**Desktop CNC milling router for schools, labs and small workshops**

**Who needs it, and why**
- Teachers and small workshops engrave plates, cut plastics and wood, and lightly mill soft aluminium.
- They order from a catalogue, stand the machine on a bench and run it from an ordinary computer over USB.
- We plan 500 a year.

**Work**
- Three axes, working area 300 x 600 mm.
- The cutter reaches down to the bed and rises at least 75 mm above it.
- Cutters have 3.175 mm shanks and turn at 10,000 rpm or more.
- Feed of at least 2,000 mm/min across the bed and 800 mm/min up and down. Every axis can be placed in steps of 0.03 mm or finer.
- A cut pushes sideways on the cutter with up to 50 N.
- The bed carries 10 kg and lets users bolt work down anywhere.
- A vice comes with the machine. It opens to at least 65 mm and withstands the same 50 N.

**Place**
- With its controls, and over its full travel, it stays within 800 x 950 mm of bench and 500 mm of height.
- Complete mass is at most 30 kg.
- Indoor use, with dust and chips.

**Power and safety**
- One 230 V socket, at most 750 W.
- No more than 60 V on the machine itself. Mains parts are covered and touchable metal around them is earthed.
- An emergency stop. After a stop or a power cut, nothing starts by itself.

**Later additions**
- Outputs for two more motors, so that users can add rotary axes.

**Upkeep**
- Users can change the spindle without taking the machine apart.

# The design

**What the brief loads**

The cut is light, but its lever is long. The 50 N acts at the cutter's tip, far below any guide that clears 75 mm of work. The gantry's own weight and the length of the stroke matter as much as the cut. The bench limit and the mass limit decide the layout.

**Move the gantry, not the bed**

A moving bed would hold the spindle on a stiff fixed bridge. But a 600 mm bed that travels 600 mm sweeps 1,200 mm, and the bench gives 950. So the bed stays still and a gantry travels.

The gantry could run on rails beside the bed with a screw on each side, and the two screws would then have to stay in step. I join its uprights under the bed with two tie beams and drive it with one screw on the centreline. At the end of X the cutter stands 157 mm off that line. The 50 N then twists the gantry with 7.85 N m, which the ties, with centres 56 mm apart, take as 7,850 / 56 = 140 N shared by four ball bushes each. A bush is rated at 410 N.

**Round shafts, and what they cost in stiffness**

Supported rails are stiffer, but they need a straight seat along the whole stroke. Round shafts need only a bore at each end. Y has four 12 mm shafts, X two and Z two, so one size of bush serves all 16 places.

This is the machine's main compromise. With the tip at bed level and the carriage in the middle, the lower X shaft takes 50 x 283 / 120 = 118 N. With its ends held fast it bends 118 x 402³ / (192 x 206,000 x 1,018) = 0.19 mm. The upper shaft bends the other way, so the tip moves about 0.6 mm, and more if the ends rock in their seats.

Shafts of 16 mm on X and Y would be 3.2 times as stiff but add about 2.6 kg, and the hood still to come leaves 0.2 kg at best. So 12 mm is drawn, but the 50 N cut stays open: the buyer must say whether 0.6 mm will do. If not, X at least needs 16 mm, for 0.6 kg.

**Screws and motors**

Belts are fast, but they stretch and would let the Z slide drop without power. All axes have ball screws: 16 x 5 on X and Y, 12 x 4 on Z. At 200 steps a turn, a full step is 0.025 mm, or 0.02 mm on Z.

One NEMA 23 stepper serves each axis. At 0.6 N m running, X and Y push with 0.6 x 2π x 0.9 / 0.005 = 679 N, and Z with 848 N; I rate them at 670 and 840 N. That is far more than the cut needs. The axes run without encoders, so this reserve is what guards against lost steps. With power off, the 18 N slide turns its screw with only 0.01 N m, below the motor's detent torque of about 0.04 N m.

A stall pushes with 960 N on X and Y and 1,200 N on Z. An angular-contact pair at the far end of each screw takes it: 7001 bearings, good for over 2 kN, and 708 on Z, good for 1.4 kN. Each pair sits on both sides of a rib in its housing. The lock nut clamps the inner rings on a shim, so the preload is set once. A flexible coupling takes up the motor's offset.

**Carriage, slide and spindle**

Two 20 x 40 posts between two 12 mm plates form the carriage. Its slide is two clamp plates with 28 mm between them, joined by the Z nut's screws through spacers. The Z bushes' centres are only 32 mm apart, so the cut loads the lower two with 50 x 190 / 32 = 300 N, or 150 N each.

The spindle is a bought 48 V, 400 W brushed motor with an ER11 chuck, turning at 12,000 rpm. A mains router would be stronger, but it would bring 230 V onto the machine. At 0.32 N m it has four times the torque that 50 N asks of a 3.175 mm cutter. Slit plates grip its 52 mm body.

**Pieces and processes at 500 a year**

- **Frame:** four extruded sections in 6063 make twelve pieces. Slots in three of them take nuts anywhere along their length. Milling is left for seats, bores and pockets, the end members' notches and the uprights' L shape. Rebates of 1 mm set ties and posts square.
- **Plates and housings:** milled from 6061, with related bores cut in one set-up. The Z housing is steel, because its 3.5 mm flange carries M3 threads.
- **Shafts:** hardened and ground stock, faced and tapped.
- **Brackets, nut plates and the box's sheets:** laser-cut steel, which needs no tooling of its own. The box's end panel is milled from PVC.
- **Vice:** the body is sand cast in iron, then its working faces, window, channel and slots are milled.

**Power, stop and cables**

A separate box holds a 48 V, 750 W supply and one board with five stepper drivers, two of them spare. The stop's first contact cuts the mains. Its second drops a relay that holds the controller in reset until the spindle switch has been turned off. The button sits on the box's front, 0.2 m behind the machine's front; on the box's rear it would be half a metre back. Its contacts lie above the supply's mains terminals, and 4 mm of the end panel take the blow of a hand.

Z and spindle cables cross the gantry in a chain whose lower run lies on a shelf. For Y, the cables lie in a loop on the bench, fixed outside the gantry's track.

**Assembly and service**

The Y nut, ties, shafts and end members close the base first. Motor and bed follow. The Z unit is built on the bench, threaded onto the X screw and shafts, and closed by the uprights. Two clamp screws free the spindle, which lifts out with its leads. The Y nut's grease port faces down, so the machine must be tipped to grease it. A drop would crush a hand, so a grease line must lead to the gantry's side; whether its elbow fits the 10 mm between port and bench is still to be checked.

**Check against the brief**

- **Working area 300 x 600: met from 6 mm above the bed, missed by 3 mm on it.** Travel is 301 x 602 mm. But the heads of the front bed screws stand 6 mm high in the last 5 mm of Y, which leaves 602 - 5 = 597 mm at bed level. The cutter must not run into them, so the base must grow by 3 mm before release; until then, work that needs the full length must lie on a board more than 6 mm thick. On X, 402 mm between the uprights loses 98 to the carriage and 3 to the bearing housing. A span of 384 mm and a base of 710 mm, against 730, would fall short by 17 and 18 mm, though the X shafts would bend an eighth less and the Y shafts a twelfth.
- **Height over the bed: met.** The tip goes from the bed's surface to 88 mm above it, against 75, with 17 mm of cutter out.
- **Shank and speed: met,** 3.175 mm and 12,000 rpm against 10,000.
- **Feed: to be tested.** The drives are set for 2,500 and 1,000 mm/min.
- **Step: met,** 0.025 mm at most, against 0.03.
- **50 N cut: bushes and drives met,** at 150 N of 410 and with 402 N or more; **deflection to be tested.** Expect 0.6 mm or more at bed level.
- **10 kg on the bed: to be tested.** Even a solid 120 x 15 profile would sag 0.29 mm under 100 N at mid-length, and the slots add to that; the real section must be worked out before its die is ordered.
- **Bolting down: met** by twelve slots at 30 mm pitch.
- **Vice: opening met,** 74 mm against 65. Its hold on two M6 bolts under 50 N is to be tested.
- **Bench and height: met without the hood,** about 710 x 880 mm with box and cables, and 446 mm high, against 800 x 950 and 500.
- **Mass: to be weighed,** estimated at 25.4 to 27.4 kg without the hood. A hood of 570 x 900 x 450 mm takes 1.8 m² of sheet, or 4.4 kg in 2 mm polycarbonate, which makes 29.8 to 31.8 kg against the 30 allowed. Up to 1.8 kg must therefore come out of hood or frame.
- **Power: to be tested.** Rated loads draw 13 A x 48 V = 624 W, which stays within 750 W if the supply is at least 84 % efficient. At the spindle's 13 A peak the loads alone would take 15.5 A x 48 V = 744 W, and the supply's losses would come on top. So I limit the spindle to 10.5 A, which keeps the loads at 624 W. The controller then stops a spindle that runs at its full rating for 2 s, but the 50 N cut asks only a quarter of that torque.
- **60 V limit: met,** 48 V.
- **Covers, earth, stop and restart: designed in, to be tested.**
- **Two more motor outputs: built in. USB: not in the model yet,** only its window; the board's port must be drawn. Running all five motors at full rating would overload their supply: they would ask 183 W of a 36 V rail that gives 180 W. So the controller runs all five at 60 % current when a rotary axis is in use, and they take no more than three. X and Y then still push with 0.6 x 670 = 402 N; this is to be tested.
- **Spindle change: met,** with two clamp screws and a connector.
- **Dust: to be tested.** The bed shelters the Y shafts. Elsewhere there are only wipers, lips and shields. The box's fan blows in through open slots facing the machine, and needs a filter against metal chips.

Other weak spots:

- The gantry, near 10 kg, bends the Y shafts by 0.2 mm in mid-stroke with ends held fast, and by 0.8 mm with free ends. With the carriage to one side, the nearer pair bends further. Depth varies over the bed. Y shafts of 16 mm would cut the sag to a third; how much engraving allows is a question for the buyer.
- There are no limit switches, so an overrun ends in a stall. Each axis must get them.
- The cutter has no guard. A clear hood must enclose the machine and stop it when opened; it may break the mass limit, and its fit within the bench and height limits is still to be drawn.

The model that follows still lacks the 3 mm of base, the USB port, the fan's filter, the limit switches, the grease line and the hood. All must be added before its release.

design.py (build123d, millimetres) builds the pieces and their assembly, and ends with product, the parts list, where each made piece names the folder of its shop programs. Its other words: bodies: what moves as one, the first standing still; joins: how the copies of a body hold; joints: a tree, each at 0 in the pose drawn; after: joints that move first; holds_by: the pair that keeps a setting, or hand, or load; loose: taken away before the rest moves; stops: copies that meet at the end of a range; loops: pins that close a linkage; couples: gears, screws, belts and cables; cables: drawn only; order: each copy with the way it comes from, and how far; show: about six seconds of the product at work; beside: lies by the product; limp: a chain's hinge; carries: the load of its use; yearly: how many are made in a year; spec: the ratings, loads, sizes and flows of such a product; drives: what moves each axis; tools: tool points with their payload; unit: two parts of one bought reducer or screw. Part 1 of 4:

FILE: design.py
"""Desktop CNC router, 300 x 600, three axes, with its control box and vice."""

import functools
import math

from build123d import *


UP = (Align.CENTER, Align.CENTER, Align.MIN)
DOWN = (Align.CENTER, Align.CENTER, Align.MAX)
SIDES = (-1, 1)
CLEAR = {3: 3.4, 4: 4.5, 5: 5.5, 6: 6.6}  # clearance holes
LEAD_IN = 0.4
REBATE = 1  # the ledges that set the tie beams and the carriage posts square

# Slots of the extrusions: mouth, lip, cavity width, depth of its upright part, floor width, whole depth
NUT_SLOT = (6.2, 2.2, 11, 5, 6, 8)
DEEP_SLOT = (6.4, 2.2, 11, 9, 7, 12.5)
BED_SLOT = (6.5, 2.5, 15, 5, 8, 11)
BEAM_SLOT = (6.2, 1.8, 11, 3.3, 6.6, 5.5)
SLOT_LIP = NUT_SLOT[1]
CORE_D = 5  # screw ports, the core size of M6

# Base
BED_L, BED_W, BED_T, BED_PITCH = 730, 120, 15, 30
BED_GROOVE_W, BED_GROOVE_DEEP = 4, 5
MEMBER_L, MEMBER_T, MEMBER_H, MEMBER_SLOT_Z = 372, 18, 60, 15
MEMBER_Y = (BED_L - MEMBER_T) / 2
MEMBER_INNER = BED_L / 2 - MEMBER_T
BED_TOP = MEMBER_H + BED_T
BED_FRONT_HOLES = (-BED_PITCH, BED_PITCH)
BED_REAR_HOLES = {-1: (-BED_PITCH, 0), 0: (-1.5 * BED_PITCH, 1.5 * BED_PITCH), 1: (0, BED_PITCH)}
NOTCH_X, NOTCH_W, NOTCH_H, NOTCH_R = 129, 36, 8, 4
Y_Z = MEMBER_H / 2
Y_SHAFT_X = (-163, -107, 107, 163)
Y_SEAT = 13

# Shafts and ball bushes (LM12UU)
SHAFT_D, SHAFT_SEAT_D, SHAFT_TAP = 12, 12.03, 16
BUSH_D, BUSH_L, BUSH_SPAN, BUSH_GROOVE_W, BUSH_GROOVE_D = 21, 30, 23, 1.3, 20
BUSH_SEAT_D, CLIP_T = 21.01, 1.2  # H7: the bushes push in by hand, and circlips hold them
BUSH_END = (BUSH_L - BUSH_SPAN) / 2 + BUSH_GROOVE_W  # from a bush's end to the inner flank of its groove
Y_SHAFT_L = 2 * (MEMBER_INNER + Y_SEAT)

# Gantry
GANTRY_Y, GANTRY_INNER = 284, 201
UPRIGHT_W, UPRIGHT_T, UPRIGHT_H, UPRIGHT_PITCH, UPRIGHT_WALL = 140, 26, 368, 28, 3
UPRIGHT_Z, FOOT_H, FOOT_R = 10, 63, 6
GANTRY_OUTER = GANTRY_INNER + UPRIGHT_T
BEAM_T, BEAM_W, BEAM_CORE = 20, 40, 10  # the 20 x 40 section of tie beams and carriage posts
TIE_DY = (-2 * UPRIGHT_PITCH, 0)
TIE_L, TIE_TAP = 2 * (GANTRY_INNER + REBATE), 16
X_DY, X_Z, X_SHAFT_DZ = 1.5 * UPRIGHT_PITCH, 298, 60
X_Y = GANTRY_Y + X_DY
X_SEAT = UPRIGHT_T - UPRIGHT_WALL + 1  # both skins of an upright hold the shaft
X_SHAFT_L = 2 * (GANTRY_INNER + X_SEAT)
REAR_BEAM_Y, REAR_BEAM_Z = GANTRY_Y + (UPRIGHT_W + MEMBER_T) / 2, 227
REAR_BEAM_SCREW_X = GANTRY_INNER + UPRIGHT_T / 2

# Steppers: NEMA 23 face
MOTOR_S, MOTOR_L, MOTOR_PITCH, MOTOR_HOLE = 56.4, 56, 47.14, 5.1
MOTOR_PILOT, MOTOR_PILOT_H, MOTOR_FLANGE, MOTOR_REAR = 38.1, 1.6, 5, 14
MOTOR_SHAFT_L, DRIVE_D, DRIVE_FLAT = 21, 8, 3.5
MOTOR_HOLES = [(a * MOTOR_PITCH / 2, b * MOTOR_PITCH / 2) for a in SIDES for b in SIDES]
PILOT_SEAT_D, PILOT_SEAT_DEEP, COUPLING_WAY = 38.2, 3.5, 24
COUPLING_D, COUPLING_L, COUPLING_HUB, COUPLING_GAP = 20, 30, 9, 6  # gap: from the motor's face
COUPLING_SCREWS = [(2.5, 6.6, z) for z in (COUPLING_HUB / 2, COUPLING_L - COUPLING_HUB / 2)]  # the seats of their heads
DRIVE_END_L, SPRING_WASHER_T = 13, 0.9

# Ball screws: diameter, lead, ball; nuts: body, length, flange, flats, bolt circle, screw
BIG_SCREW, SMALL_SCREW = (16, 5, 3.2), (12, 4, 2.4)
BIG_NUT, SMALL_NUT = (28, 50, 48, 40, 38, 5), (24, 40, 40, 30, 32, 4)
NUT_FLANGE_T = 10
BIG_NUT_D, BIG_NUT_R = BIG_NUT[0], BIG_NUT[4] / 2
SMALL_NUT_D, SMALL_NUT_R = SMALL_NUT[0], SMALL_NUT[4] / 2
NUT_PLATE_L, NUT_PLATE_W, NUT_PLATE_T, NUT_PLATE_R, NUT_PLATE_BORE = 52, 36, 5, 10, 28.6

# Thrust bearings: on each screw an angular-contact pair, back to back on both sides of a rib in its housing. The lock nut clamps the inner rings
# solid on a shim that is picked to the rib's width, so the preload is set once, on the bench.
BIG_BEARING, SMALL_BEARING = (12, 28, 8, 17), (8, 22, 7, 12.5)  # 7001 and 708: bore, outside, width, inner ring
BIG_LOCK_NUT, SMALL_LOCK_NUT = (12, 19, 8, 14.6), (8, 14, 6.5, 11.5)  # thread, square, length, collar
RIB_W, RIB_H, SHIM_RIM, HOUSING_PLAY, THREAD_UNDER = 1.5, 1.5, 3, 0.1, 0.5  # the journal's thread runs in under the second bearing
BIG_PAIR_L, SMALL_PAIR_L = (2 * bearing[2] + RIB_W for bearing in (BIG_BEARING, SMALL_BEARING))
BIG_JOURNAL_L, SMALL_JOURNAL_L = BIG_PAIR_L + BIG_LOCK_NUT[2], SMALL_PAIR_L + SMALL_LOCK_NUT[2]
POCKET_D, POCKET_END, HOUSING_EAR = 38, 26, UPRIGHT_PITCH
Z_POCKET_D, Z_EAR = 29, 20
X_FLANGE_T, Y_FLANGE_T, Z_FLANGE_T, HOUSING_SEAT_T, HEAD_ROOM = 3, 11, 3.5, 3, 10
BIG_HOUSING = (BIG_BEARING, POCKET_D, (68, 40, 10), HOUSING_EAR)  # bearing, pocket, flange, ear
SMALL_HOUSING = (SMALL_BEARING, Z_POCKET_D, (52, 30, 5), Z_EAR)
X_HOUSING_TURN = 30  # brings the ears over two slots of the upright
X_SHOULDER = -GANTRY_INNER + X_FLANGE_T
Y_SHOULDER = -MEMBER_INNER + Y_FLANGE_T
X_THREAD_L = GANTRY_OUTER - COUPLING_GAP - COUPLING_L - X_SHOULDER
Y_THREAD_L = BED_L / 2 - COUPLING_GAP - COUPLING_L - Y_SHOULDER

# Carriage; its plates have their origin on the Z screw
CARRIAGE_X, CARRIAGE_W, CARRIAGE_H, POST_TAP = 5, 78, 160, 13  # the height between its plates
POST_L = CARRIAGE_H + 2 * REBATE
POST_DX = (CARRIAGE_W - BEAM_T) / 2
Z_AHEAD = 46
Z_Y, POST_FRONT = X_Y - Z_AHEAD, Z_AHEAD - BEAM_W / 2
PLATE_T, PLATE_R, PLATE_FRONT, PLATE_REAR = 12, 4, -28, 70
PLATE_POST_HOLES = [(s * POST_DX, Z_AHEAD + c * BEAM_CORE) for s in SIDES for c in SIDES]
POST_LOW, POST_HIGH = X_Z - CARRIAGE_H / 2, X_Z + CARRIAGE_H / 2
Z_SHAFT_DX, Z_SEAT = 26, 6
Z_SHAFT_L = CARRIAGE_H + 2 * Z_SEAT - 0.5  # short of the upper seat's floor, so that the top plate sits on the posts
COLLAR_D, COLLAR_L = 21, 10  # under the top plate: the upper bushes stop on them while the nut is still clear of the coupling
Z_SHOULDER = POST_LOW + Z_FLANGE_T
Z_THREAD_L = POST_HIGH + PLATE_T - COUPLING_GAP - COUPLING_L - Z_SHOULDER

# Slide
SLIDE_Z, SLIDE_PITCH = 285, 40  # underside of the lower plate
SLIDE_W, SLIDE_FRONT, SLIDE_REAR, SLIDE_CORNER = 80, -117, 24, 12  # the corner clears the X motor's nuts
SPINDLE_DY, SPINDLE_D, SLIT_W = -80, 52, 2
CLAMP_SCREW_X, CLAMP_TAP = 32.5, 15
LEAD_NOTCH_W, LEAD_NOTCHES = 6, [(s * 23, -56) for s in SIDES]  # open to the spindle's seat: it lifts out with its leads
SLIDE_COUPLING_WAY, Z_NUT_TAP = 22, 7.5
Z_NUT_HOLES = [(a * SMALL_NUT_R * math.sqrt(0.5), b * SMALL_NUT_R * math.sqrt(0.5)) for a in SIDES for b in SIDES]
SPACER_D, SPACER_L = 7, SLIDE_PITCH - PLATE_T - NUT_FLANGE_T  # the nut's screws tie both plates together through these
Z_NUT_SINK_D, Z_NUT_SINK = 9, 6
SLIDE_TOP = SLIDE_Z + SLIDE_PITCH + PLATE_T

# Spindle; origin in the middle of its lower face
SPINDLE_Z, SPINDLE_L, SPINDLE_WALL, CAP_RIM = 211, 127, 2, 3
FAN_D, FAN_H, FAN_MOUTH = 56, 25, 38
CHUCK_D, CHUCK_TOP, CHUCK_NECK, CHUCK_END = 16, -4, -38, -50
COLLET_NUT_D, COLLET_NUT_TOP, NOSE = 19, -44, -57  # ER11, M14 x 0.75
CUTTER_D, CUTTER_L, CUTTER_OUT = 3.175, 34, 17
BRUSH_Z, COMMUTATOR_D, TIE_SCREW_R = 100, 18, 21

X_RANGE, Y_RANGE, Z_RANGE = (-149, 152), (-554, 48), (-62, round(POST_HIGH - COLLAR_L - BUSH_END - SLIDE_TOP, 1))

# Cable carrier, 10 x 15 inside: two straight runs and the bow between them
LINK_PITCH, LINK_H, LINK_W, LINK_CHEEK, LINK_PIN, LINK_PLAY, LINK_FLOOR = 20, 15, 23, 1.9, 5, 0.1, 2
LOWER_LINKS, BOW_LINKS, UPPER_LINKS, BOW_TURN, LINK_BEND = 4, 6, 5, 27, (0, 42)  # the links bend one way only
CARRIER_X, CARRIER_Y, SHELF_Z = 83, 385, REAR_BEAM_Z + MEMBER_H / 2  # x: the pivot at the moving end
END_TAIL, END_HOLES = 30, (14, 24)
BRACKET_T, BRACKET_R, BRACKET_SCREWS = 4, 3, (12, 26)
SHELF_REACH, SHELF_LAP = 160, 4  # it carries the whole lower run, and lies on the beam's rear edge
CLIP_D, CLIP_BAND, CLIP_W, CLIP_REACH, CLIP_Z = 11.5, 1.4, 12, 14, (70, 150)  # on the right upright
ARM_CLIP_D, ARM_CLIP_AT, ARM_CLIP_TURN = 11, (62, 70.5), -55  # grips the two cables that leave the carrier
MOTOR_CABLE, SPINDLE_CABLE, MAINS_CABLE = 4.5, 6.5, 6.4  # 4 x 0.34, 2 x 1.5 and 3 x 0.75 mm2
POWER_CORE, MAINS_CORE, LEAD = 2.7, 2.4, 1.6  # 1.5, 0.75 and 0.34 mm2

# Cable anchor: it holds the fixed end of the Y loop outside the gantry's track. Its origin is on the floor, in the rear member's outer face.
ANCHOR_X, ANCHOR_FOOT, ANCHOR_H, ANCHOR_T, ANCHOR_LOW, ANCHOR_R = 166, 36, 22, 3, 1, 3
ANCHOR_REACH, ANCHOR_ARM, ANCHOR_TAP = 137, (9, 31), (113, 20)
ANCHOR_SCREWS = [(s * 10, Y_Z - MEMBER_SLOT_Z) for s in SIDES]
TRUNK_X, LOOP_X, LOOP_W, LOOP_END = -259, 247, 50, 70  # the cables on the bench: their run past the left upright, and the loop that pays out the Y stroke

# Control box; origin on the floor, in the middle of the tray's front edge
BOX_AT = (-322, -137, 0)
BOX_W, BOX_L, BOX_LOW, BOX_HIGH, SHEET, BEND_R = 132, 288, 5, 75, 1, 1
BOX_RETURN, BOX_GAP, LID_T = 15, 0.5, 1.5
BOX_TAB_W, BOX_TAB_H = 15, 16
REAR_LAP, DRIVER_WAY = 12, 7  # the rear panel's flanges, and the notches in the tray's lips over the board's screws
LID_SCREWS = [(s * 58, y) for s in SIDES for y in (19, 273)]
PANEL_W, PANEL_LOW, PANEL_HIGH, PANEL_T, PANEL_R, PANEL_SCREW_X, PANEL_MID = 146, 1, 82, 15, 6, 58, 40  # it hangs clear of the bench
ROCKER_HOLE, MAINS_ROCKER_X, ROCKER_WALL, ROCKER_ROOM = 20, -21, 1.5, 28
PANEL_HOLE = ROCKER_HOLE + 0.1  # room for the switch's wings in the thicker wall
ENABLE_AT, KNOB_AT, BINDING_POSTS = (84, 60), (46, 31), {"Red": (46, 60), "Black": (19, 60)}  # y, z on the near wall
BINDING_HOLE, BINDING_FLATS, POT_HOLE, POT_TAB_HOLE, POT_TAB = 10, 8.5, 7.2, 3, 7.8
POLE, SMALL_POLE, SOCKET_H, SOCKET_DEEP, SOCKET_PLAY = 5.08, 3.5, 9, 14, 0.5  # plugs and sockets of 5.08 pitch
AUX_SOCKETS = {"A": (174, 65.5), "B": (232, 65.5)}
REAR_SOCKETS = {axis: (-42, 18 + 14.5 * k) for k, axis in enumerate("XYZ")}  # x, z on the rear panel
STOP_AT, STOP_HOLE, STOP_WALL, STOP_TRAVEL = (20, 60), 16.2, 4, 4  # x, z on the end panel, above the supply's terminals
INLET_AT, INLET_CUT = (40, 30), (32, 27.5)  # IEC C14, lying on its side
BARB_GRIP = SHEET + 0.3  # snap-in parts latch behind the sheet and both its coats
USB_AT, USB_WINDOW = (38, 64), (14, 11)
COOLER_AT, COOLER_S, COOLER_T, COOLER_PITCH, GRILLE_D = (70, 50), 40, 10, 32, 36  # on the far wall, blowing in ahead of the spindle's stage
VENT_W, VENT_PITCH, VENT_L, VENT_AT, VENTS = 3, 6, 24, (200, 57), 15
SUPPLY_AT, SUPPLY_W, SUPPLY_L, SUPPLY_H = (-0.5, 132), 100, 237, 41  # just clear of the fan's screws
SUPPLY_HOLES = [(a * 25, b * 80) for a in SIDES for b in SIDES]
BOARD_Y, BOARD_W, BOARD_L, BOARD_T, STANDOFF_L = 193, 118, 184, 2, 50
BOARD_HOLES = [(55, 12), (55, -87), (-55, -87), (-55, -4.5), (-55, 52), (17, 79)]  # the first earths 0 V
BOARD_Z = BOX_LOW + SHEET + STANDOFF_L
TERMINALS = {  # the middle of each row of pins, and the angle that its mouths face
    **{name: (x, -85, -90) for name, x in (("speed", -38), ("enable", -25), ("stop", -14), ("fan", -5), ("supply", 8), ("spindle", 38))},
    **{axis: (-40, y - BOARD_Y, 180) for axis, y in (("X", 145), ("A", AUX_SOCKETS["A"][0]), ("Y", 203), ("B", AUX_SOCKETS["B"][0]), ("Z", 258))},
}
EARTH_AT, FEET = (38, 268), [(s * 52, y) for s in SIDES for y in (20, BOX_L - 20)]
CLINCH_HOLE = {3: 4.2, 5: 6.4}

# Vice; origin in the middle of its base
VICE_AT = (-40, -20, BED_TOP)
VICE_BASE, VICE_FLANGE_T, VICE_R, DRAFT, VICE_STOCK, VICE_CORNER = 136, 7, 4, 1.5, 2, 6
VICE_SLOT_X, VICE_SLOT_Y, VICE_SLOT_L, VICE_SLOT_W = 31, 54, 56, 9
JAW_W, JAW_T, JAW_TOP, WAY_Z = 66, 19, 42, 21
VICE_BED_END = 67
FIXED_FACE = -VICE_BED_END + JAW_T + 2
BOSS_L, BOSS_W = 20, 28
WINDOW_W, WINDOW_END, CHANNEL_W, CHANNEL_END, CHANNEL_Z = 20, 45, 36, 47, 12
VICE_SCREW_D, VICE_PITCH, VICE_SCREW_Z, VICE_SCREW_L = 12, 1.75, 30, 150
VICE_TIP_D, VICE_TIP_L, VICE_NECK_D, VICE_NECK_W, VICE_NECK_AT = 8, 11, 5.5, 4, 5
JAW_PIN_D, JAW_PIN_L = 4, 40
JAW_PIN_AT = (JAW_T - VICE_TIP_L + VICE_NECK_AT, JAW_W / 2, VICE_SCREW_Z - WAY_Z + 5)  # from the jaw's gripping face, over the screw's neck
VICE_HEAD_L, BAR_FROM_END, VICE_TIP_HOLE = 16, 7, 8.5
VICE_BOLTS = [(k * BED_PITCH, VICE_AT[1] + VICE_SLOT_Y) for k in (-2.5, 0.5)]  # through the rear flange into two slots of the bed
BAR_D, BAR_HEAD_D, BAR_HEAD_L, BAR_DROOP = 8, 10, 2, 30
BAR_L = 58  # centred, it swings clear of the bed
KEEPER_L, KEEPER_W, KEEPER_T, KEEPER_PLAY, KEEPER_HOLE_Y, KEEPER_TAP = 17, 32, 3, 0.2, 5, 7
WORK, PACKER = (56, 62, 8), (8, 50, 14)
JAW_FACE = FIXED_FACE + WORK[0] + PACKER[0]
JAW_RANGE = (JAW_FACE + JAW_T + BOSS_L - VICE_BED_END, JAW_FACE - FIXED_FACE)


# ---------------------------------------------------------------- extruded sections

def slot_outline(mouth, lip, cavity, upright, floor, deep):
    """A T-slot that opens towards +y at y = 0."""
    half = [(mouth / 2, 1), (mouth / 2, -lip), (cavity / 2, -lip), (cavity / 2, -upright), (floor / 2, -deep)]
    return [(-u, v) for u, v in half] + half[::-1]


def quarters(points):
    """An outline that is symmetric both ways, from its first quarter."""
    upper = points + [(-u, v) for u, v in points[::-1]]
    return upper + [(u, -v) for u, v in upper[::-1]]


def bed_section():
    with BuildSketch() as section:
        RectangleRounded(BED_W, BED_T, 0.8)
        with Locations(*[(k * BED_PITCH, BED_T / 2) for k in (-1.5, -0.5, 0.5, 1.5)], *[Location((k * BED_PITCH, -BED_T / 2), 180) for k in (-1, 0, 1)]):
            Polygon(*slot_outline(*BED_SLOT), align=None, mode=Mode.SUBTRACT)
        with GridLocations(BED_W, 0, 2, 1):
            Rectangle(2 * BED_GROOVE_DEEP, BED_GROOVE_W, mode=Mode.SUBTRACT)
    return section.sketch


def member_section():
    """18 x 60, upright; two slots face -x and one +x."""
    with BuildSketch() as section:
        RectangleRounded(MEMBER_T, MEMBER_H, 0.8)
        with Locations((0, MEMBER_H / 2), Location((0, -MEMBER_H / 2), 180), Location((MEMBER_T / 2, 0), -90)):
            Polygon(*slot_outline(*NUT_SLOT), align=None, mode=Mode.SUBTRACT)
        with Locations(*[Location((-MEMBER_T / 2, s * MEMBER_SLOT_Z), 90) for s in SIDES]):
            Polygon(*slot_outline(*DEEP_SLOT), align=None, mode=Mode.SUBTRACT)
    return section.sketch


def beam_section():
    """20 x 40, the 40 along y."""
    with BuildSketch() as section:
        RectangleRounded(BEAM_T, BEAM_W, 1.5)
        with Locations((0, BEAM_W / 2), Location((0, -BEAM_W / 2), 180), *[Location((s * BEAM_T / 2, c * BEAM_CORE), -90 * s) for s in SIDES for c in SIDES]):
            Polygon(*slot_outline(*BEAM_SLOT), align=None, mode=Mode.SUBTRACT)
        Polygon(*quarters([(8.2, 2.7), (6.2, 2.7), (3.4, 5.5)]), align=None, mode=Mode.SUBTRACT)
        with GridLocations(0, 2 * BEAM_CORE, 1, 2):
            Circle(CORE_D / 2, mode=Mode.SUBTRACT)
    return section.sketch


def upright_section():
    """26 x 140 with five cells, the 140 along y."""
    cells = [k * UPRIGHT_PITCH for k in range(-2, 3)]
    with BuildSketch() as section:
        RectangleRounded(UPRIGHT_T, UPRIGHT_W, 1.5)
        with Locations((0, UPRIGHT_W / 2), Location((0, -UPRIGHT_W / 2), 180), *[Location((s * UPRIGHT_T / 2, y), -90 * s) for s in SIDES for y in cells]):
            Polygon(*slot_outline(*NUT_SLOT), align=None, mode=Mode.SUBTRACT)
        with GridLocations(0, UPRIGHT_PITCH, 1, 4):
            Polygon(*quarters([(UPRIGHT_T / 2 - UPRIGHT_WALL, 6.3), (7, 6.3), (3.4, 9.4)]), align=None, mode=Mode.SUBTRACT)
        with Locations(*[(0, y) for y in cells]):
            Circle(CORE_D / 2, mode=Mode.SUBTRACT)
    return section.sketch


def face_at(origin, normal, x_dir=None):
    """A place whose z points out of a face: for holes, and for what is put on the face."""
    return Plane(origin=origin, x_dir=x_dir, z_dir=normal).location


def lead_in(place, d):
    """The chamfer at a bore's mouth."""
    with BuildPart() as cone:
        with Locations(place):
            Cone(d / 2 - 0.1, d / 2 + LEAD_IN, LEAD_IN + 0.1, align=DOWN)
    return cone.part


# ---------------------------------------------------------------- base

def bed_holes(place):
    return [(x, -MEMBER_Y) for x in BED_FRONT_HOLES] + [(x, MEMBER_Y) for x in BED_REAR_HOLES[place]]


def bed_profile(place):
    with BuildPart() as bed:
        extrude(Plane.XZ * bed_section(), BED_L / 2, both=True)
        with Locations(*bed_holes(place)):
            Hole(CLEAR[6] / 2)
    return bed.part


def make_left_bed_profile():
    return bed_profile(-1)


def make_middle_bed_profile():
    return bed_profile(0)


def make_right_bed_profile():
    return bed_profile(1)


def end_member():
    """Along x, its outer face towards -y."""
    with BuildPart() as member:
        extrude(Plane.YZ * member_section(), MEMBER_L / 2, both=True)
        with Locations(*[face_at((x, MEMBER_T / 2, 0), (0, 1, 0)) for x in Y_SHAFT_X]):
            CounterBoreHole(CLEAR[6] / 2, SHAFT_SEAT_D / 2, Y_SEAT)
        add([lead_in(face_at((x, MEMBER_T / 2, 0), (0, 1, 0)), SHAFT_SEAT_D) for x in Y_SHAFT_X], mode=Mode.SUBTRACT)
        with BuildSketch(Plane.XZ):
            with Locations(*[(s * NOTCH_X, -MEMBER_H / 2) for s in SIDES]):
                RectangleRounded(NOTCH_W, 2 * NOTCH_H, NOTCH_R)
        extrude(amount=MEMBER_T, both=True, mode=Mode.SUBTRACT)
    return member.part


def make_front_member():
    with BuildPart() as member:
        add(end_member())
        with Locations(face_at((0, MEMBER_T / 2, 0), (0, 1, 0))):
            Hole(POCKET_D / 2, POCKET_END - Y_FLANGE_T)
        add(lead_in(face_at((0, MEMBER_T / 2, 0), (0, 1, 0)), POCKET_D), mode=Mode.SUBTRACT)
    return member.part


def motor_seat(face, screw_d):
    """What a motor needs in the wall it sits on: pilot, way for the coupling, four holes."""
    with BuildPart() as seat:
        with Locations(face):
            Cylinder(PILOT_SEAT_D / 2, PILOT_SEAT_DEEP, align=DOWN)
            Cylinder(COUPLING_WAY / 2, UPRIGHT_T, align=DOWN)
            with Locations(*MOTOR_HOLES):
                Cylinder(screw_d / 2, UPRIGHT_T, align=DOWN)
        add(lead_in(face, PILOT_SEAT_D))
    return seat.part


def make_rear_member():
    with BuildPart() as member:
        add(end_member())
        add(motor_seat(face_at((0, -MEMBER_T / 2, 0), (0, -1, 0), (1, 0, 0)), CLEAR[4]), mode=Mode.SUBTRACT)
    return member.part


def guide_shaft(length, tapped_ends):
    with BuildPart() as shaft:
        Cylinder(SHAFT_D / 2, length)
        chamfer(shaft.edges().filter_by(GeomType.CIRCLE), 0.5)
        with Locations(*[face_at((0, 0, s * length / 2), (0, 0, s)) for s in tapped_ends]):
            Hole(3, SHAFT_TAP)  # M6
            Hole(CORE_D / 2, SHAFT_TAP + 3)
    return shaft.part


def make_y_shaft():
    return guide_shaft(Y_SHAFT_L, SIDES)


def make_x_shaft():
    return guide_shaft(X_SHAFT_L, SIDES)


def make_z_shaft():
    return guide_shaft(Z_SHAFT_L, (-1,))


def bearing_housing(bearing, pocket_d, flange, ear, flange_t, ear_hole):
    """z = 0 is the face that looks along the screw; the spigot points to +z."""
    bore, outside, width, inner = bearing
    mouths = [face_at((0, 0, 0), (0, 0, -1)), Location((0, 0, 2 * width + RIB_W))]
    with BuildPart() as housing:
        with BuildSketch():
            RectangleRounded(*flange)
        extrude(amount=flange_t)
        Cylinder((pocket_d - HOUSING_PLAY) / 2, 2 * width + RIB_W, align=UP)
        chamfer(housing.edges().group_by(Axis.Z)[-1], LEAD_IN)
        with Locations(*mouths):
            CounterBoreHole(outside / 2 - RIB_H, outside / 2, width)
        add([lead_in(place, outside) for place in mouths], mode=Mode.SUBTRACT)
        with GridLocations(2 * ear, 0, 2, 1):
            Hole(ear_hole / 2)
    return housing.part


def make_x_bearing_housing():
    return bearing_housing(*BIG_HOUSING, X_FLANGE_T, CLEAR[5])


def make_y_bearing_housing():
    with BuildPart() as housing:
        add(bearing_housing(*BIG_HOUSING, Y_FLANGE_T, CLEAR[5]))
        with Locations(*[face_at((s * HOUSING_EAR, 0, 0), (0, 0, -1)) for s in SIDES]):
            Hole(HEAD_ROOM / 2, Y_FLANGE_T - HOUSING_SEAT_T)
    return housing.part


def make_z_bearing_housing():
    return bearing_housing(*SMALL_HOUSING, Z_FLANGE_T, 3)  # M3


def ring(bore, outside, length):
    with BuildPart() as part:
        Cylinder(outside / 2, length, align=UP)
        Hole(bore / 2)
    return part.part


def make_nut_plate():
    """Takes the screws of a ball nut behind the hollow beam.."""
    with BuildPart() as plate:
        with BuildSketch():
            RectangleRounded(NUT_PLATE_L, NUT_PLATE_W, NUT_PLATE_R)
            Circle(NUT_PLATE_BORE / 2, mode=Mode.SUBTRACT)
            with GridLocations(2 * BIG_NUT_R, 0, 2, 1):
                Circle(2.5, mode=Mode.SUBTRACT)  # M5
        extrude(amount=NUT_PLATE_T)
    return plate.part


def make_cable_anchor():
    """A flat arm that the right upright passes over, with a foot bent up against the rear member.."""
    bend, half = ANCHOR_R + ANCHOR_T, ANCHOR_FOOT / 2
    with BuildPart() as anchor:
        with BuildSketch(Plane.XY.offset(ANCHOR_LOW)):
            add(anchor_arm(bend))
            with Locations(ANCHOR_TAP):
                Circle(2.5, mode=Mode.SUBTRACT)  # M5
        extrude(amount=ANCHOR_T)
        middle = ANCHOR_LOW + ANCHOR_T / 2
        extrude(Plane.YZ * bent_strip([(bend + 1, middle), (ANCHOR_T / 2, middle), (ANCHOR_T / 2, ANCHOR_H)], ANCHOR_T, ANCHOR_R), half, both=True)
        with Locations(*[face_at((x, 0, z), (0, -1, 0)) for x, z in ANCHOR_SCREWS]):
            Hole(CLEAR[5] / 2, ANCHOR_T)
    return anchor.part


def anchor_arm(start):
    """The anchor's outline in the flat, from y = start on."""
    half, (near, far) = ANCHOR_FOOT / 2, ANCHOR_ARM
    with BuildSketch() as arm:
        Polygon((-half, start), (half, start), (half, near), (ANCHOR_REACH, near), (ANCHOR_REACH, far), (-half, far), align=None)
        fillet(arm.vertices().filter_by(lambda v: v.X > half + 1 or v.Y > near + 1), BRACKET_R)
    return arm.sketch


# ---------------------------------------------------------------- gantry

def bored_beam(length, bushes, tap):
    """A 20 x 40 beam along z, bored through along x for bushes and a ball nut, its cores tapped M6."""
    bores = [(z, BUSH_SEAT_D) for z in bushes] + [(0, BIG_NUT_D)]
    with BuildPart() as beam:
        extrude(beam_section(), length / 2, both=True)
        for z, d in bores + [(s * BIG_NUT_R, CLEAR[5]) for s in SIDES]:
            with Locations(face_at((BEAM_T / 2, 0, z), (1, 0, 0))):
                Hole(d / 2)
        add([lead_in(face_at((BEAM_T / 2, 0, z), (1, 0, 0)), d) for z, d in bores], mode=Mode.SUBTRACT)
        with Locations(*[face_at((0, c * BEAM_CORE, s * length / 2), (0, 0, s)) for s in SIDES for c in SIDES]):
            Hole(3, tap)
    return beam.part


def make_tie_beam():
    return bored_beam(TIE_L, Y_SHAFT_X, TIE_TAP)


def make_carriage_post():
    return bored_beam(POST_L, (-X_SHAFT_DZ, X_SHAFT_DZ), POST_TAP)


UPRIGHT_TIE_HOLES = [(y, Y_Z - UPRIGHT_Z + c * BEAM_CORE) for y in TIE_DY for c in SIDES]
UPRIGHT_SHAFT_HOLES = [(X_DY, X_Z - UPRIGHT_Z + s * X_SHAFT_DZ) for s in SIDES]


def upright(inward):
    """One wide extrusion, its front half cut away above the foot; its inner face looks along x * inward."""
    inner = [face_at((inward * UPRIGHT_T / 2, y, z), (inward, 0, 0)) for y, z in UPRIGHT_SHAFT_HOLES]
    with BuildPart() as post:
        extrude(upright_section(), UPRIGHT_H)
        with BuildSketch(Plane.YZ):
            with Locations((0, FOOT_H)):
                RectangleRounded(UPRIGHT_W, UPRIGHT_H, FOOT_R, align=(Align.MAX, Align.MIN))
        extrude(amount=UPRIGHT_T, both=True, mode=Mode.SUBTRACT)
        with Locations((inward * UPRIGHT_T / 2, 0)):  # its ledge stands on both tie beams
            Box(2 * REBATE, UPRIGHT_W, BEAM_W, align=UP, mode=Mode.SUBTRACT)
        with Locations(*[face_at((0, y, z), (1, 0, 0)) for y, z in UPRIGHT_TIE_HOLES]):
            Hole(CLEAR[6] / 2)
        with Locations(*inner):
            CounterBoreHole(CLEAR[6] / 2, SHAFT_SEAT_D / 2, X_SEAT)
        add([lead_in(place, SHAFT_SEAT_D) for place in inner], mode=Mode.SUBTRACT)
    return post.part


def make_left_upright():
    mouth = face_at((UPRIGHT_T / 2, X_DY, X_Z - UPRIGHT_Z), (1, 0, 0))
    with BuildPart() as post:
        add(upright(1))
        with Locations(mouth):
            Hole(POCKET_D / 2, POCKET_END - X_FLANGE_T)
        add(lead_in(mouth, POCKET_D), mode=Mode.SUBTRACT)
    return post.part


def make_right_upright():
    with BuildPart() as post:
        add(upright(-1))
        add(motor_seat(face_at((UPRIGHT_T / 2, X_DY, X_Z - UPRIGHT_Z), (1, 0, 0), (0, 1, 0)), CLEAR[4]), mode=Mode.SUBTRACT)
    return post.part


REAR_BEAM_HOLES = [(s * REAR_BEAM_SCREW_X, c * MEMBER_SLOT_Z) for s in SIDES for c in SIDES]


def make_rear_beam():
    with BuildPart() as beam:
        extrude(Plane.YZ * member_section(), GANTRY_OUTER, both=True)
        with Locations(*[face_at((x, 0, z), (0, 1, 0)) for x, z in REAR_BEAM_HOLES]):
            Hole(CLEAR[6] / 2)
    return beam.part


# ---------------------------------------------------------------- carriage and slide

def carriage_plate(seat_z, way):
    """With the posts' rebate and screw holes, and the Z shafts' seats in the face at seat_z, which looks along z * way."""
    seats = [face_at((s * Z_SHAFT_DX, 0, seat_z), (0, 0, way)) for s in SIDES]
    with BuildPart() as plate:
        with BuildSketch() as outline:
            with Locations((0, PLATE_FRONT)):
                Rectangle(CARRIAGE_W, PLATE_REAR - PLATE_FRONT, align=(Align.CENTER, Align.MIN))
            fillet(outline.vertices().group_by(Axis.Y)[0], PLATE_R)
            with Locations(*PLATE_POST_HOLES):
                Circle(CLEAR[6] / 2, mode=Mode.SUBTRACT)
        extrude(amount=PLATE_T)
        with Locations((0, POST_FRONT, seat_z)):
            Box(CARRIAGE_W, PLATE_REAR, 2 * REBATE, align=(Align.CENTER, Align.MIN, Align.CENTER), mode=Mode.SUBTRACT)
        with Locations(*seats):
            Hole(SHAFT_SEAT_D / 2, Z_SEAT)
        add([lead_in(place, SHAFT_SEAT_D) for place in seats], mode=Mode.SUBTRACT)
    return plate.part


def make_top_plate():
    with BuildPart() as plate:
        add(carriage_plate(0, -1))
        add(motor_seat(Location((0, 0, PLATE_T)), 4), mode=Mode.SUBTRACT)  # M4
    return plate.part


def make_bottom_plate():
    with BuildPart() as plate:
        add(carriage_plate(PLATE_T, 1))
        Hole(Z_POCKET_D / 2)
        add(lead_in(Location((0, 0, PLATE_T)), Z_POCKET_D), mode=Mode.SUBTRACT)
        with GridLocations(2 * Z_SHAFT_DX, 0, 2, 1):
            Hole(CLEAR[6] / 2)
        with GridLocations(0, 2 * Z_EAR, 1, 2):
            Hole(CLEAR[3] / 2)
    return plate.part


ARM_SCREWS = [at for at in PLATE_POST_HOLES if at[0] > 0]
ARM_TAPS = [(CARRIER_X - CARRIAGE_X + x, CARRIER_Y - Z_Y) for x in END_HOLES]
SHELF_SCREWS, SHELF_TAPS = [(x, REAR_BEAM_Y - CARRIER_Y) for x in BRACKET_SCREWS], [(x, 0) for x in END_HOLES]


def bracket(corners, screws, screw_d, taps):
    with BuildPart() as plate:
        with BuildSketch() as outline:
            Polygon(*corners, align=None)
            fillet(outline.vertices(), BRACKET_R)
            with Locations(*screws):
                Circle(CLEAR[screw_d] / 2, mode=Mode.SUBTRACT)
            with Locations(*taps):
                Circle(1.5, mode=Mode.SUBTRACT)  # M3
        extrude(amount=BRACKET_T)
    return plate.part


def make_carrier_arm():
    """Under two screws of the top plate."""
    left, right, front = POST_DX - 8, POST_DX + BEAM_T / 2, Z_AHEAD - BEAM_CORE - 7
    near, far = ARM_TAPS[0][0] - 6, ARM_TAPS[1][0] + 6
    y0, y1 = (ARM_TAPS[0][1] + s * (LINK_W / 2 + 1.5) for s in SIDES)
    with BuildPart() as arm:
        add(bracket([(left, front), (right, front), (right, Z_AHEAD), (far, y0 - 8), (far, y1), (near, y1), (near, y0), (left, Z_AHEAD + BEAM_W / 2)], ARM_SCREWS, 6, ARM_TAPS))
        with Locations(ARM_CLIP_AT):
            Hole(CLEAR[5] / 2)
    return arm.part


def make_carrier_shelf():
    """On the rear beam, under the carrier's fixed end and lower run."""
    x0, x1, beam = BRACKET_SCREWS[0] - 6, BRACKET_SCREWS[1] + 6, SHELF_SCREWS[0][1]
    front, edge, rear = beam - MEMBER_T / 2, beam + MEMBER_T / 2 - SHELF_LAP, LINK_W / 2
    return bracket([(x0, front), (x1, front), (x1, rear), (-SHELF_REACH, rear), (-SHELF_REACH, edge), (x0, edge)], SHELF_SCREWS, 5, SHELF_TAPS)


def clamp_plate_outline():
    with BuildSketch() as outline:
        with Locations((0, SLIDE_FRONT)):
            Rectangle(SLIDE_W, SLIDE_REAR - SLIDE_FRONT, align=(Align.CENTER, Align.MIN))
        chamfer(outline.vertices().group_by(Axis.Y)[-1].sort_by(Axis.X)[-1], SLIDE_CORNER)
        fillet(outline.vertices().group_by(Axis.Y)[0], PLATE_R / 2)
    return outline.sketch


def clamp_plate_bores(middle_d):
    return [((0, 0), middle_d), ((0, SPINDLE_DY), SPINDLE_D)] + [((s * Z_SHAFT_DX, 0), BUSH_SEAT_D) for s in SIDES]


def clamp_plate(middle_d):
    with BuildPart() as plate:
        extrude(clamp_plate_outline(), PLATE_T)
        for (x, y), d in clamp_plate_bores(middle_d):
            with Locations((x, y)):
                Hole(d / 2)
            add(lead_in(Location((x, y, PLATE_T)), d), mode=Mode.SUBTRACT)
        with Locations((0, SPINDLE_DY)):
            Box(SLIDE_W, SLIT_W, PLATE_T, align=(Align.MIN, Align.CENTER, Align.MIN), mode=Mode.SUBTRACT)
        with Locations(face_at((CLAMP_SCREW_X, SLIDE_FRONT, PLATE_T / 2), (0, -1, 0))):
            Hole(CLEAR[5] / 2, SPINDLE_DY - SLIDE_FRONT)
            Hole(2.5, SPINDLE_DY - SLIDE_FRONT + CLAMP_TAP)  # M5
            Hole(2.1, SPINDLE_DY - SLIDE_FRONT + CLAMP_TAP + 2)
        with Locations(*[face_at((s * SLIDE_W / 2, 0, PLATE_T / 2), (s, 0, 0)) for s in SIDES]):
            Hole(1.5, SLIDE_W / 2 - Z_SHAFT_DX)  # M3, for the set screws of the bushes
    return plate.part


def make_upper_clamp_plate():
    with BuildPart() as plate:
        add(clamp_plate(SLIDE_COUPLING_WAY))
        with BuildSketch():
            for end in LEAD_NOTCHES:
                SlotCenterPoint((end[0] / 2, (end[1] + SPINDLE_DY) / 2), end, LEAD_NOTCH_W)
        extrude(amount=PLATE_T, mode=Mode.SUBTRACT)
        add([lead_in(Location((*end, PLATE_T)), LEAD_NOTCH_W) for end in LEAD_NOTCHES], mode=Mode.SUBTRACT)
        with Locations(*[face_at((x, y, 0), (0, 0, -1)) for x, y in Z_NUT_HOLES]):
            Hole(2, Z_NUT_TAP)  # M4
            Hole(1.65, Z_NUT_TAP + 1.5)
    return plate.part


def make_lower_clamp_plate():
    with BuildPart() as plate:
        add(clamp_plate(SMALL_NUT_D))
        with Locations(*[face_at((x, y, 0), (0, 0, -1)) for x, y in Z_NUT_HOLES]):
            CounterBoreHole(CLEAR[4] / 2, Z_NUT_SINK_D / 2, Z_NUT_SINK)
    return plate.part


# ---------------------------------------------------------------- control box

SOCKET_W = 4 * POLE + 2.2
SOCKET_WINDOW = (SOCKET_W + SOCKET_PLAY, SOCKET_H + SOCKET_PLAY)


def binding_hole(play=0):
    """Its flats keep a binding post from turning."""
    with BuildSketch() as hole:
        Circle((BINDING_HOLE - play) / 2)
        Rectangle(BINDING_FLATS - play, BINDING_HOLE, mode=Mode.INTERSECT)
    return hole.sketch


def near_wall_cuts():
    """In (y, z)."""
    with BuildSketch() as cuts:
        for at, d in ((ENABLE_AT, ROCKER_HOLE), (KNOB_AT, POT_HOLE), ((KNOB_AT[0] - POT_TAB, KNOB_AT[1]), POT_TAB_HOLE)):
            with Locations(at):
                Circle(d / 2)
        with Locations(*BINDING_POSTS.values()):
            add(binding_hole())
        with Locations(*AUX_SOCKETS.values()):
            Rectangle(*SOCKET_WINDOW)
    return cuts.sketch


def far_wall_cuts():
    """In (y, z): the fan's grille in front, air slots behind.."""
    with BuildSketch() as cuts:
        with Locations(VENT_AT):
            with GridLocations(VENT_PITCH, 0, VENTS, 1):
                SlotOverall(VENT_L, VENT_W, rotation=90)
        with Locations(COOLER_AT):
            for k in range(-3, 4):
                with Locations((k * (VENT_W + 1.5), 0)):
                    SlotOverall(round(math.sqrt(GRILLE_D**2 - (k * (2 * VENT_W + 3)) ** 2)) - 1, VENT_W, rotation=90)
            with GridLocations(COOLER_PITCH, COOLER_PITCH, 2, 2):
                Circle(CLEAR[3] / 2)
    return cuts.sketch


def rear_wall_cuts():
    """In (x, z).."""
    with BuildSketch() as cuts:
        with Locations(*REAR_SOCKETS.values()):
            Rectangle(*SOCKET_WINDOW)
        with Locations(INLET_AT):
            RectangleRounded(*INLET_CUT, 2)
        with Locations(USB_AT):
            RectangleRounded(*USB_WINDOW, 2)
    return cuts.sketch


SUPPLY_SCREWS = [(SUPPLY_AT[0] + x, SUPPLY_AT[1] + y) for x, y in SUPPLY_HOLES]
STANDOFFS = [(x, BOARD_Y + y) for x, y in BOARD_HOLES]
FLOOR_HOLES = [(at, CLEAR[3]) for at in SUPPLY_SCREWS + STANDOFFS] + [(EARTH_AT, CLEAR[4])]
BEND_OUT = BEND_R + SHEET
RELIEF = BEND_OUT + 1
LIP_X = BOX_W / 2 - BOX_RETURN
LIP_NOTCHES = [(x, y) for x, y in STANDOFFS if abs(x) > LIP_X]
REAR_X, REAR_LOW, REAR_HIGH = BOX_W / 2 - SHEET - BEND_OUT, BOX_LOW + SHEET + BEND_OUT, BOX_HIGH - BEND_OUT  # where the rear panel's bends begin
REAR_FLANGES = (REAR_X - SHEET, LIP_X - BOX_GAP, (REAR_HIGH - REAR_LOW) / 2 - SHEET)  # half the lengths of the lower one, the upper one and those at the sides


def bent_strip(points, t=SHEET, r=BEND_R):
    """The section of a sheet whose middle line runs through the points."""
    with BuildSketch() as section:
        with BuildLine():
            FilletPolyline(*points, radius=r + t / 2)
            offset(amount=t / 2, kind=Kind.ARC)
        make_face()
        for end, inner in ((points[0], points[1]), (points[-1], points[-2])):
            with Locations(Location(end, math.degrees(math.atan2(end[1] - inner[1], end[0] - inner[0])))):
                Rectangle(t, 2 * t, align=(Align.MIN, Align.CENTER), mode=Mode.SUBTRACT)
    return section.sketch


def make_box_tray():
    wall, floor, top = (BOX_W - SHEET) / 2, BOX_LOW + SHEET / 2, BOX_HIGH - SHEET / 2
    with BuildPart() as tray:
        extrude(Plane.XZ * bent_strip([(-LIP_X, top), (-wall, top), (-wall, floor), (wall, floor), (wall, top), (LIP_X, top)]), BOX_L, dir=(0, 1, 0))
        with Locations((0, 0, PANEL_MID)):  # reliefs of the tabs that carry the end panel
            Box(BOX_W, 2 * RELIEF, BOX_TAB_H + 2 * SHEET, mode=Mode.SUBTRACT)
        for s in SIDES:
            tab = Plane.XY.offset(PANEL_MID) * bent_strip([(s * wall, RELIEF), (s * wall, SHEET / 2), (s * (BOX_W / 2 - BOX_TAB_W), SHEET / 2)])
            extrude(tab, BOX_TAB_H / 2, both=True)
        with Locations(*[face_at((s * PANEL_SCREW_X, 0, PANEL_MID), (0, -1, 0)) for s in SIDES]):
            Hole(CLINCH_HOLE[5] / 2, SHEET)
        with Locations(*[(x, y, BOX_HIGH) for x, y in LID_SCREWS]):
            Hole(CLINCH_HOLE[3] / 2, SHEET)
        with BuildSketch(Plane.XY.offset(BOX_HIGH)):
            for x, y in LIP_NOTCHES:
                SlotCenterPoint((math.copysign(LIP_X, x), y), (x, y), DRIVER_WAY)
        extrude(amount=-SHEET, mode=Mode.SUBTRACT)
        for (x, y), d in FLOOR_HOLES:
            with Locations((x, y, BOX_LOW + SHEET)):
                Hole(d / 2, SHEET)
        extrude(Plane.YZ.offset(-wall) * near_wall_cuts(), SHEET, both=True, mode=Mode.SUBTRACT)
        extrude(Plane.YZ.offset(wall) * far_wall_cuts(), SHEET, both=True, mode=Mode.SUBTRACT)
    return tray.part


def make_rear_panel():
    """A shallow pan, spot welded into the tray by its lower and side flanges."""
    web, end, middle, out = BOX_L - SHEET / 2, BOX_L - REAR_LAP, (REAR_LOW + REAR_HIGH) / 2, BEND_OUT - SHEET / 2
    lower, upper, side = REAR_FLANGES
    with BuildPart() as panel:
        with Locations((0, web, middle)):
            Box(2 * REAR_X, SHEET, REAR_HIGH - REAR_LOW)
        for z, half in ((REAR_LOW - out, lower), (REAR_HIGH + out, upper)):
            extrude(Plane.YZ * bent_strip([(web, middle), (web, z), (end, z)]), half, both=True)
        extrude(Plane.XY.offset(middle) * bent_strip([(-REAR_X - out, end), (-REAR_X - out, web), (REAR_X + out, web), (REAR_X + out, end)]), side, both=True)
        extrude(Plane.XZ.offset(-web) * rear_wall_cuts(), SHEET, both=True, mode=Mode.SUBTRACT)
    return panel.part


def make_box_lid():
    with BuildPart() as lid:
        with BuildSketch():
            RectangleRounded(BOX_W, BOX_L, 1, align=(Align.CENTER, Align.MIN))
            with Locations(*LID_SCREWS):
                Circle(CLEAR[3] / 2, mode=Mode.SUBTRACT)
        extrude(amount=LID_T)
    return lid.part


def make_end_panel():
    """Lying on its back; y is the height."""
    with BuildPart() as panel:
        with BuildSketch():
            with Locations((0, PANEL_LOW)):
                RectangleRounded(PANEL_W, PANEL_HIGH - PANEL_LOW, PANEL_R, align=(Align.CENTER, Align.MIN))
            with Locations(*[(s * PANEL_SCREW_X, PANEL_MID) for s in SIDES]):
                Circle(CLEAR[5] / 2, mode=Mode.SUBTRACT)
        extrude(amount=PANEL_T)
        with Locations(face_at((MAINS_ROCKER_X, PANEL_MID, 0), (0, 0, -1))):
            CounterBoreHole(PANEL_HOLE / 2, ROCKER_ROOM / 2, PANEL_T - ROCKER_WALL)
        with Locations(face_at((*STOP_AT, 0), (0, 0, -1))):
            CounterBoreHole(STOP_HOLE / 2, ROCKER_ROOM / 2, PANEL_T - STOP_WALL)
    return panel.part


def make_control_board():
    with BuildPart() as board:
        with BuildSketch():
            Rectangle(BOARD_W, BOARD_L)
            with Locations(*BOARD_HOLES):
                Circle(1.6, mode=Mode.SUBTRACT)
        extrude(amount=BOARD_T)
    return board.part


# ---------------------------------------------------------------- vice

def vice_casting(stock=0):
    """The body as it leaves the sand, with stock on the faces that are milled."""
    blocks = [(-VICE_BED_END, VICE_BED_END, JAW_W, WAY_Z + stock, DRAFT), (-VICE_BED_END, FIXED_FACE + stock + 1, JAW_W, JAW_TOP + stock, DRAFT), (VICE_BED_END - BOSS_L, VICE_BED_END, BOSS_W + 1, JAW_TOP, DRAFT)]
    with BuildPart() as body:
        with BuildSketch(Plane.XY.offset(-stock)):
            RectangleRounded(VICE_BASE, VICE_BASE, VICE_R)
        extrude(amount=VICE_FLANGE_T + stock, taper=DRAFT)
        for x0, x1, width, top, draft in blocks:
            with BuildSketch(Plane.XY.offset(VICE_FLANGE_T)):
                with Locations(((x0 + x1) / 2, 0)):
                    Rectangle(x1 - x0, width)
            extrude(amount=top - VICE_FLANGE_T, taper=draft)
        roots = body.edges().filter_by(Axis.X).filter_by_position(Axis.Z, VICE_FLANGE_T, VICE_FLANGE_T).filter_by_position(Axis.Y, -JAW_W / 2 - 1, JAW_W / 2 + 1)
        fillet(roots.filter_by_position(Axis.X, -1, 1), 3)
        ways = body.edges().filter_by_position(Axis.Z, WAY_Z + stock, WAY_Z + stock)
        fillet(ways.filter_by_position(Axis.Y, -BOSS_W, BOSS_W).filter_by_position(Axis.X, FIXED_FACE, VICE_BED_END - 2), 2)
    return body.part

def make_vice_body():
    with BuildPart() as body:
        add(vice_casting(VICE_STOCK))
        Box(2 * VICE_BASE, 2 * VICE_BASE, 5, align=DOWN, mode=Mode.SUBTRACT)
        with Locations((0, 0, JAW_TOP)):
            Box(VICE_BASE, VICE_BASE, 5, align=UP, mode=Mode.SUBTRACT)
        with Locations((FIXED_FACE, 0, WAY_Z)):  # the ways and the fixed jaw's face
            Box(VICE_BED_END - BOSS_L - FIXED_FACE, VICE_BASE, JAW_TOP, align=(Align.MIN, Align.CENTER, Align.MIN), mode=Mode.SUBTRACT)
        with BuildSketch():
            RectangleRounded(2 * CHANNEL_END, CHANNEL_W, VICE_CORNER)
        extrude(amount=CHANNEL_Z, mode=Mode.SUBTRACT)
        with BuildSketch():
            RectangleRounded(2 * WINDOW_END, WINDOW_W, VICE_CORNER)
            with GridLocations(2 * VICE_SLOT_X, 2 * VICE_SLOT_Y, 2, 2):
                SlotOverall(VICE_SLOT_L, VICE_SLOT_W)
        extrude(amount=WAY_Z, mode=Mode.SUBTRACT)
        with Locations(face_at((VICE_BED_END, 0, VICE_SCREW_Z), (1, 0, 0))):
            Hole(VICE_SCREW_D / 2, BOSS_L + 1)  # M12
    return body.part


TONGUE_L, TONGUE_W, TONGUE_H = 9, WINDOW_W - 0.3, WAY_Z - CHANNEL_Z + KEEPER_PLAY
TONGUE_CORNER = 2  # clears the window's round corners at both ends of the travel


def tongue_outline():
    with BuildSketch() as outline:
        with Locations((JAW_T / 2, 0)):
            Rectangle(TONGUE_L, TONGUE_W)
        chamfer(outline.vertices(), TONGUE_CORNER)
    return outline.sketch


def make_vice_jaw():
    """Origin: the middle of the gripping face's lower edge."""
    with BuildPart() as jaw:
        Box(JAW_T, JAW_W, JAW_TOP - WAY_Z, align=(Align.MIN, Align.CENTER, Align.MIN))
        extrude(tongue_outline(), -TONGUE_H)
        with Locations(face_at((JAW_T, 0, VICE_SCREW_Z - WAY_Z), (1, 0, 0))):
            Hole(VICE_TIP_HOLE / 2, VICE_TIP_L)  # its flat floor takes the screw's thrust
        with Locations(face_at(JAW_PIN_AT, (0, 1, 0))):
            Hole(JAW_PIN_D / 2, JAW_PIN_L)
        with Locations(*[face_at((JAW_T / 2, s * KEEPER_HOLE_Y, -TONGUE_H), (0, 0, -1)) for s in SIDES]):
            Hole(2, KEEPER_TAP)  # M4
            Hole(1.65, KEEPER_TAP + 2)
    return jaw.part


def make_jaw_keeper():
    with BuildPart() as keeper:
        with BuildSketch():
            RectangleRounded(KEEPER_L, KEEPER_W, 4)
            with GridLocations(0, 2 * KEEPER_HOLE_Y, 1, 2):
                Circle(CLEAR[4] / 2, mode=Mode.SUBTRACT)
        extrude(amount=KEEPER_T)
    return keeper.part


def make_vice_screw():
    """Its tip lies on z = 0."""
    with BuildPart() as screw:
        Cylinder(VICE_TIP_D / 2, VICE_SCREW_L, align=UP)
        with Locations((0, 0, VICE_TIP_L + 1)):
            Cylinder(VICE_SCREW_D / 2, VICE_SCREW_L - VICE_TIP_L - 1, align=UP)
        rims = screw.edges().filter_by(GeomType.CIRCLE)
        chamfer(rims.filter_by(lambda e: e.radius > VICE_TIP_D / 2), 1)
        chamfer(screw.edges().sort_by(Axis.Z)[0], 0.5)
        with Locations((0, 0, VICE_NECK_AT)):
            Cylinder(VICE_TIP_D, VICE_NECK_W, mode=Mode.SUBTRACT)
            Cylinder(VICE_NECK_D / 2, VICE_NECK_W)
        with Locations(face_at((0, 0, VICE_SCREW_L - BAR_FROM_END), (1, 0, 0))):
            Hole(BAR_D / 2 + 0.1)
    return screw.part


def make_tommy_bar():
    with BuildPart() as bar:
        Cylinder(BAR_D / 2, BAR_L)
        with Locations(*[(0, 0, s * (BAR_L - BAR_HEAD_L) / 2) for s in SIDES]):
            Cylinder(BAR_HEAD_D / 2, BAR_HEAD_L)
    return bar.part


def block(size):
    with BuildPart() as part:
        Box(*size, align=(Align.MIN, Align.CENTER, Align.MIN))
    return part.part


def make_test_plate():
    return block(WORK)


def make_packing_strip():
    return block(PACKER)


# ---------------------------------------------------------------- bought: drives and guides

def motor_outline(corner):
    with BuildSketch() as outline:
        Rectangle(MOTOR_S, MOTOR_S)
        with Locations(*[(x + math.copysign(5, x), y + math.copysign(5, y)) for x, y in MOTOR_HOLES]):
            RectangleRounded(corner, corner, 4.5, mode=Mode.SUBTRACT)
        fillet(outline.vertices().filter_by(lambda v: max(abs(v.X), abs(v.Y)) > MOTOR_S / 2 - 0.01), 2)
    return outline.sketch


def make_stepper_case():
    """The flange's face lies on z = 0, the body below; the leads leave at -y."""
    with BuildPart() as case:
        with BuildSketch():
            RectangleRounded(MOTOR_S, MOTOR_S, 4)
            with Locations(*MOTOR_HOLES):
                Circle(MOTOR_HOLE / 2, mode=Mode.SUBTRACT)
        extrude(amount=-MOTOR_FLANGE)
        extrude(Plane.XY.offset(-MOTOR_FLANGE) * motor_outline(20), MOTOR_FLANGE + MOTOR_REAR - MOTOR_L)
        extrude(Plane.XY.offset(-MOTOR_L) * motor_outline(19), MOTOR_REAR)
        chamfer(case.edges().group_by(Axis.Z)[0], 0.8)
        Cylinder(MOTOR_PILOT / 2, MOTOR_PILOT_H, align=UP)
        Hole(DRIVE_D / 2 + 0.03)
        with Locations((0, 0, -10)):
            Cylinder(19.5, 34, align=DOWN, mode=Mode.SUBTRACT)  # the rotor's room
        with Locations(face_at((0, 0, -MOTOR_L), (0, 0, -1))):
            Hole(6, 1.5)
            with GridLocations(MOTOR_S - 10, MOTOR_S - 26, 2, 2):
                Hole(1.5, 1.5)  # the case screws
    return case.part


def make_stepper_rotor():
    with BuildPart() as rotor:
        with Locations((0, 0, MOTOR_SHAFT_L)):
            Cylinder(DRIVE_D / 2 - 0.01, MOTOR_SHAFT_L + MOTOR_L - 3, align=DOWN)
        chamfer(rotor.edges().sort_by(Axis.Z)[-1], 0.5)
        with Locations((DRIVE_FLAT, 0, MOTOR_SHAFT_L)):
            Box(DRIVE_D, DRIVE_D, 15, align=(Align.MIN, Align.CENTER, Align.MAX), mode=Mode.SUBTRACT)
        with Locations((0, 0, -10.1)):
            Cylinder(19.2, 33.8, align=DOWN)
    return rotor.part


def make_coupling():
    """Two clamp hubs, and between them five pairs of slits whose webs cross."""
    first, last = COUPLING_HUB + 0.4, COUPLING_L - COUPLING_HUB - 0.4
    with BuildPart() as coupling:
        Cylinder(COUPLING_D / 2, COUPLING_L, align=UP)
        Hole(DRIVE_D / 2)
        chamfer(coupling.edges().filter_by(GeomType.CIRCLE), LEAD_IN)
        with Locations((0, 0, COUPLING_L / 2)):
            Cylinder(DRIVE_D / 2 + 0.3, COUPLING_L - 2 * COUPLING_HUB, mode=Mode.SUBTRACT)
        with Locations(*[Location((0, 0, first + k * (last - first) / 4), (0, 0, 90 * k)) for k in range(5)]):
            with GridLocations(0, COUPLING_D / 2 + 3, 1, 2):
                Box(COUPLING_D, COUPLING_D / 2, 0.8, mode=Mode.SUBTRACT)
        for x, y, z in COUPLING_SCREWS:
            with Locations((0, COUPLING_D / 2, z)):
                Box(1, COUPLING_D, COUPLING_HUB, mode=Mode.SUBTRACT)
            with Locations(face_at((x, y, z), (1, 0, 0))):
                Cylinder(2.4, COUPLING_D, align=UP, mode=Mode.SUBTRACT)
                Cylinder(1.4, x, align=DOWN, mode=Mode.SUBTRACT)
                Hole(1.25)  # M2.5
    return coupling.part


def make_stop_collar():
    with BuildPart() as collar:
        add(ring(SHAFT_D + 0.04, COLLAR_D, COLLAR_L))
        chamfer(collar.edges().filter_by(GeomType.CIRCLE), LEAD_IN)
        with Locations(face_at((COLLAR_D / 2, 0, COLLAR_L / 2), (1, 0, 0))):
            Hole(2, COLLAR_D / 2)  # M4
    return collar.part


def make_slide_spacer():
    return ring(4.3, SPACER_D, SPACER_L)


@functools.cache
def ball_thread_turn(d, lead, ball):
    with BuildPart() as groove:
        with BuildLine() as path:
            Helix(lead, lead, d / 2 + 0.3)
        with BuildSketch(Plane.XZ):
            with Locations((d / 2 + 0.3, 0)):
                Circle(ball / 2)
        sweep(path=path.line, is_frenet=True)
    with BuildPart() as turn:
        Cylinder(d / 2, lead, align=UP, rotation=(0, 0, 90))
        with Locations(*[(0, 0, k * lead) for k in (-1, 0, 1)]):
            add(groove.part, mode=Mode.SUBTRACT)
    return turn.part
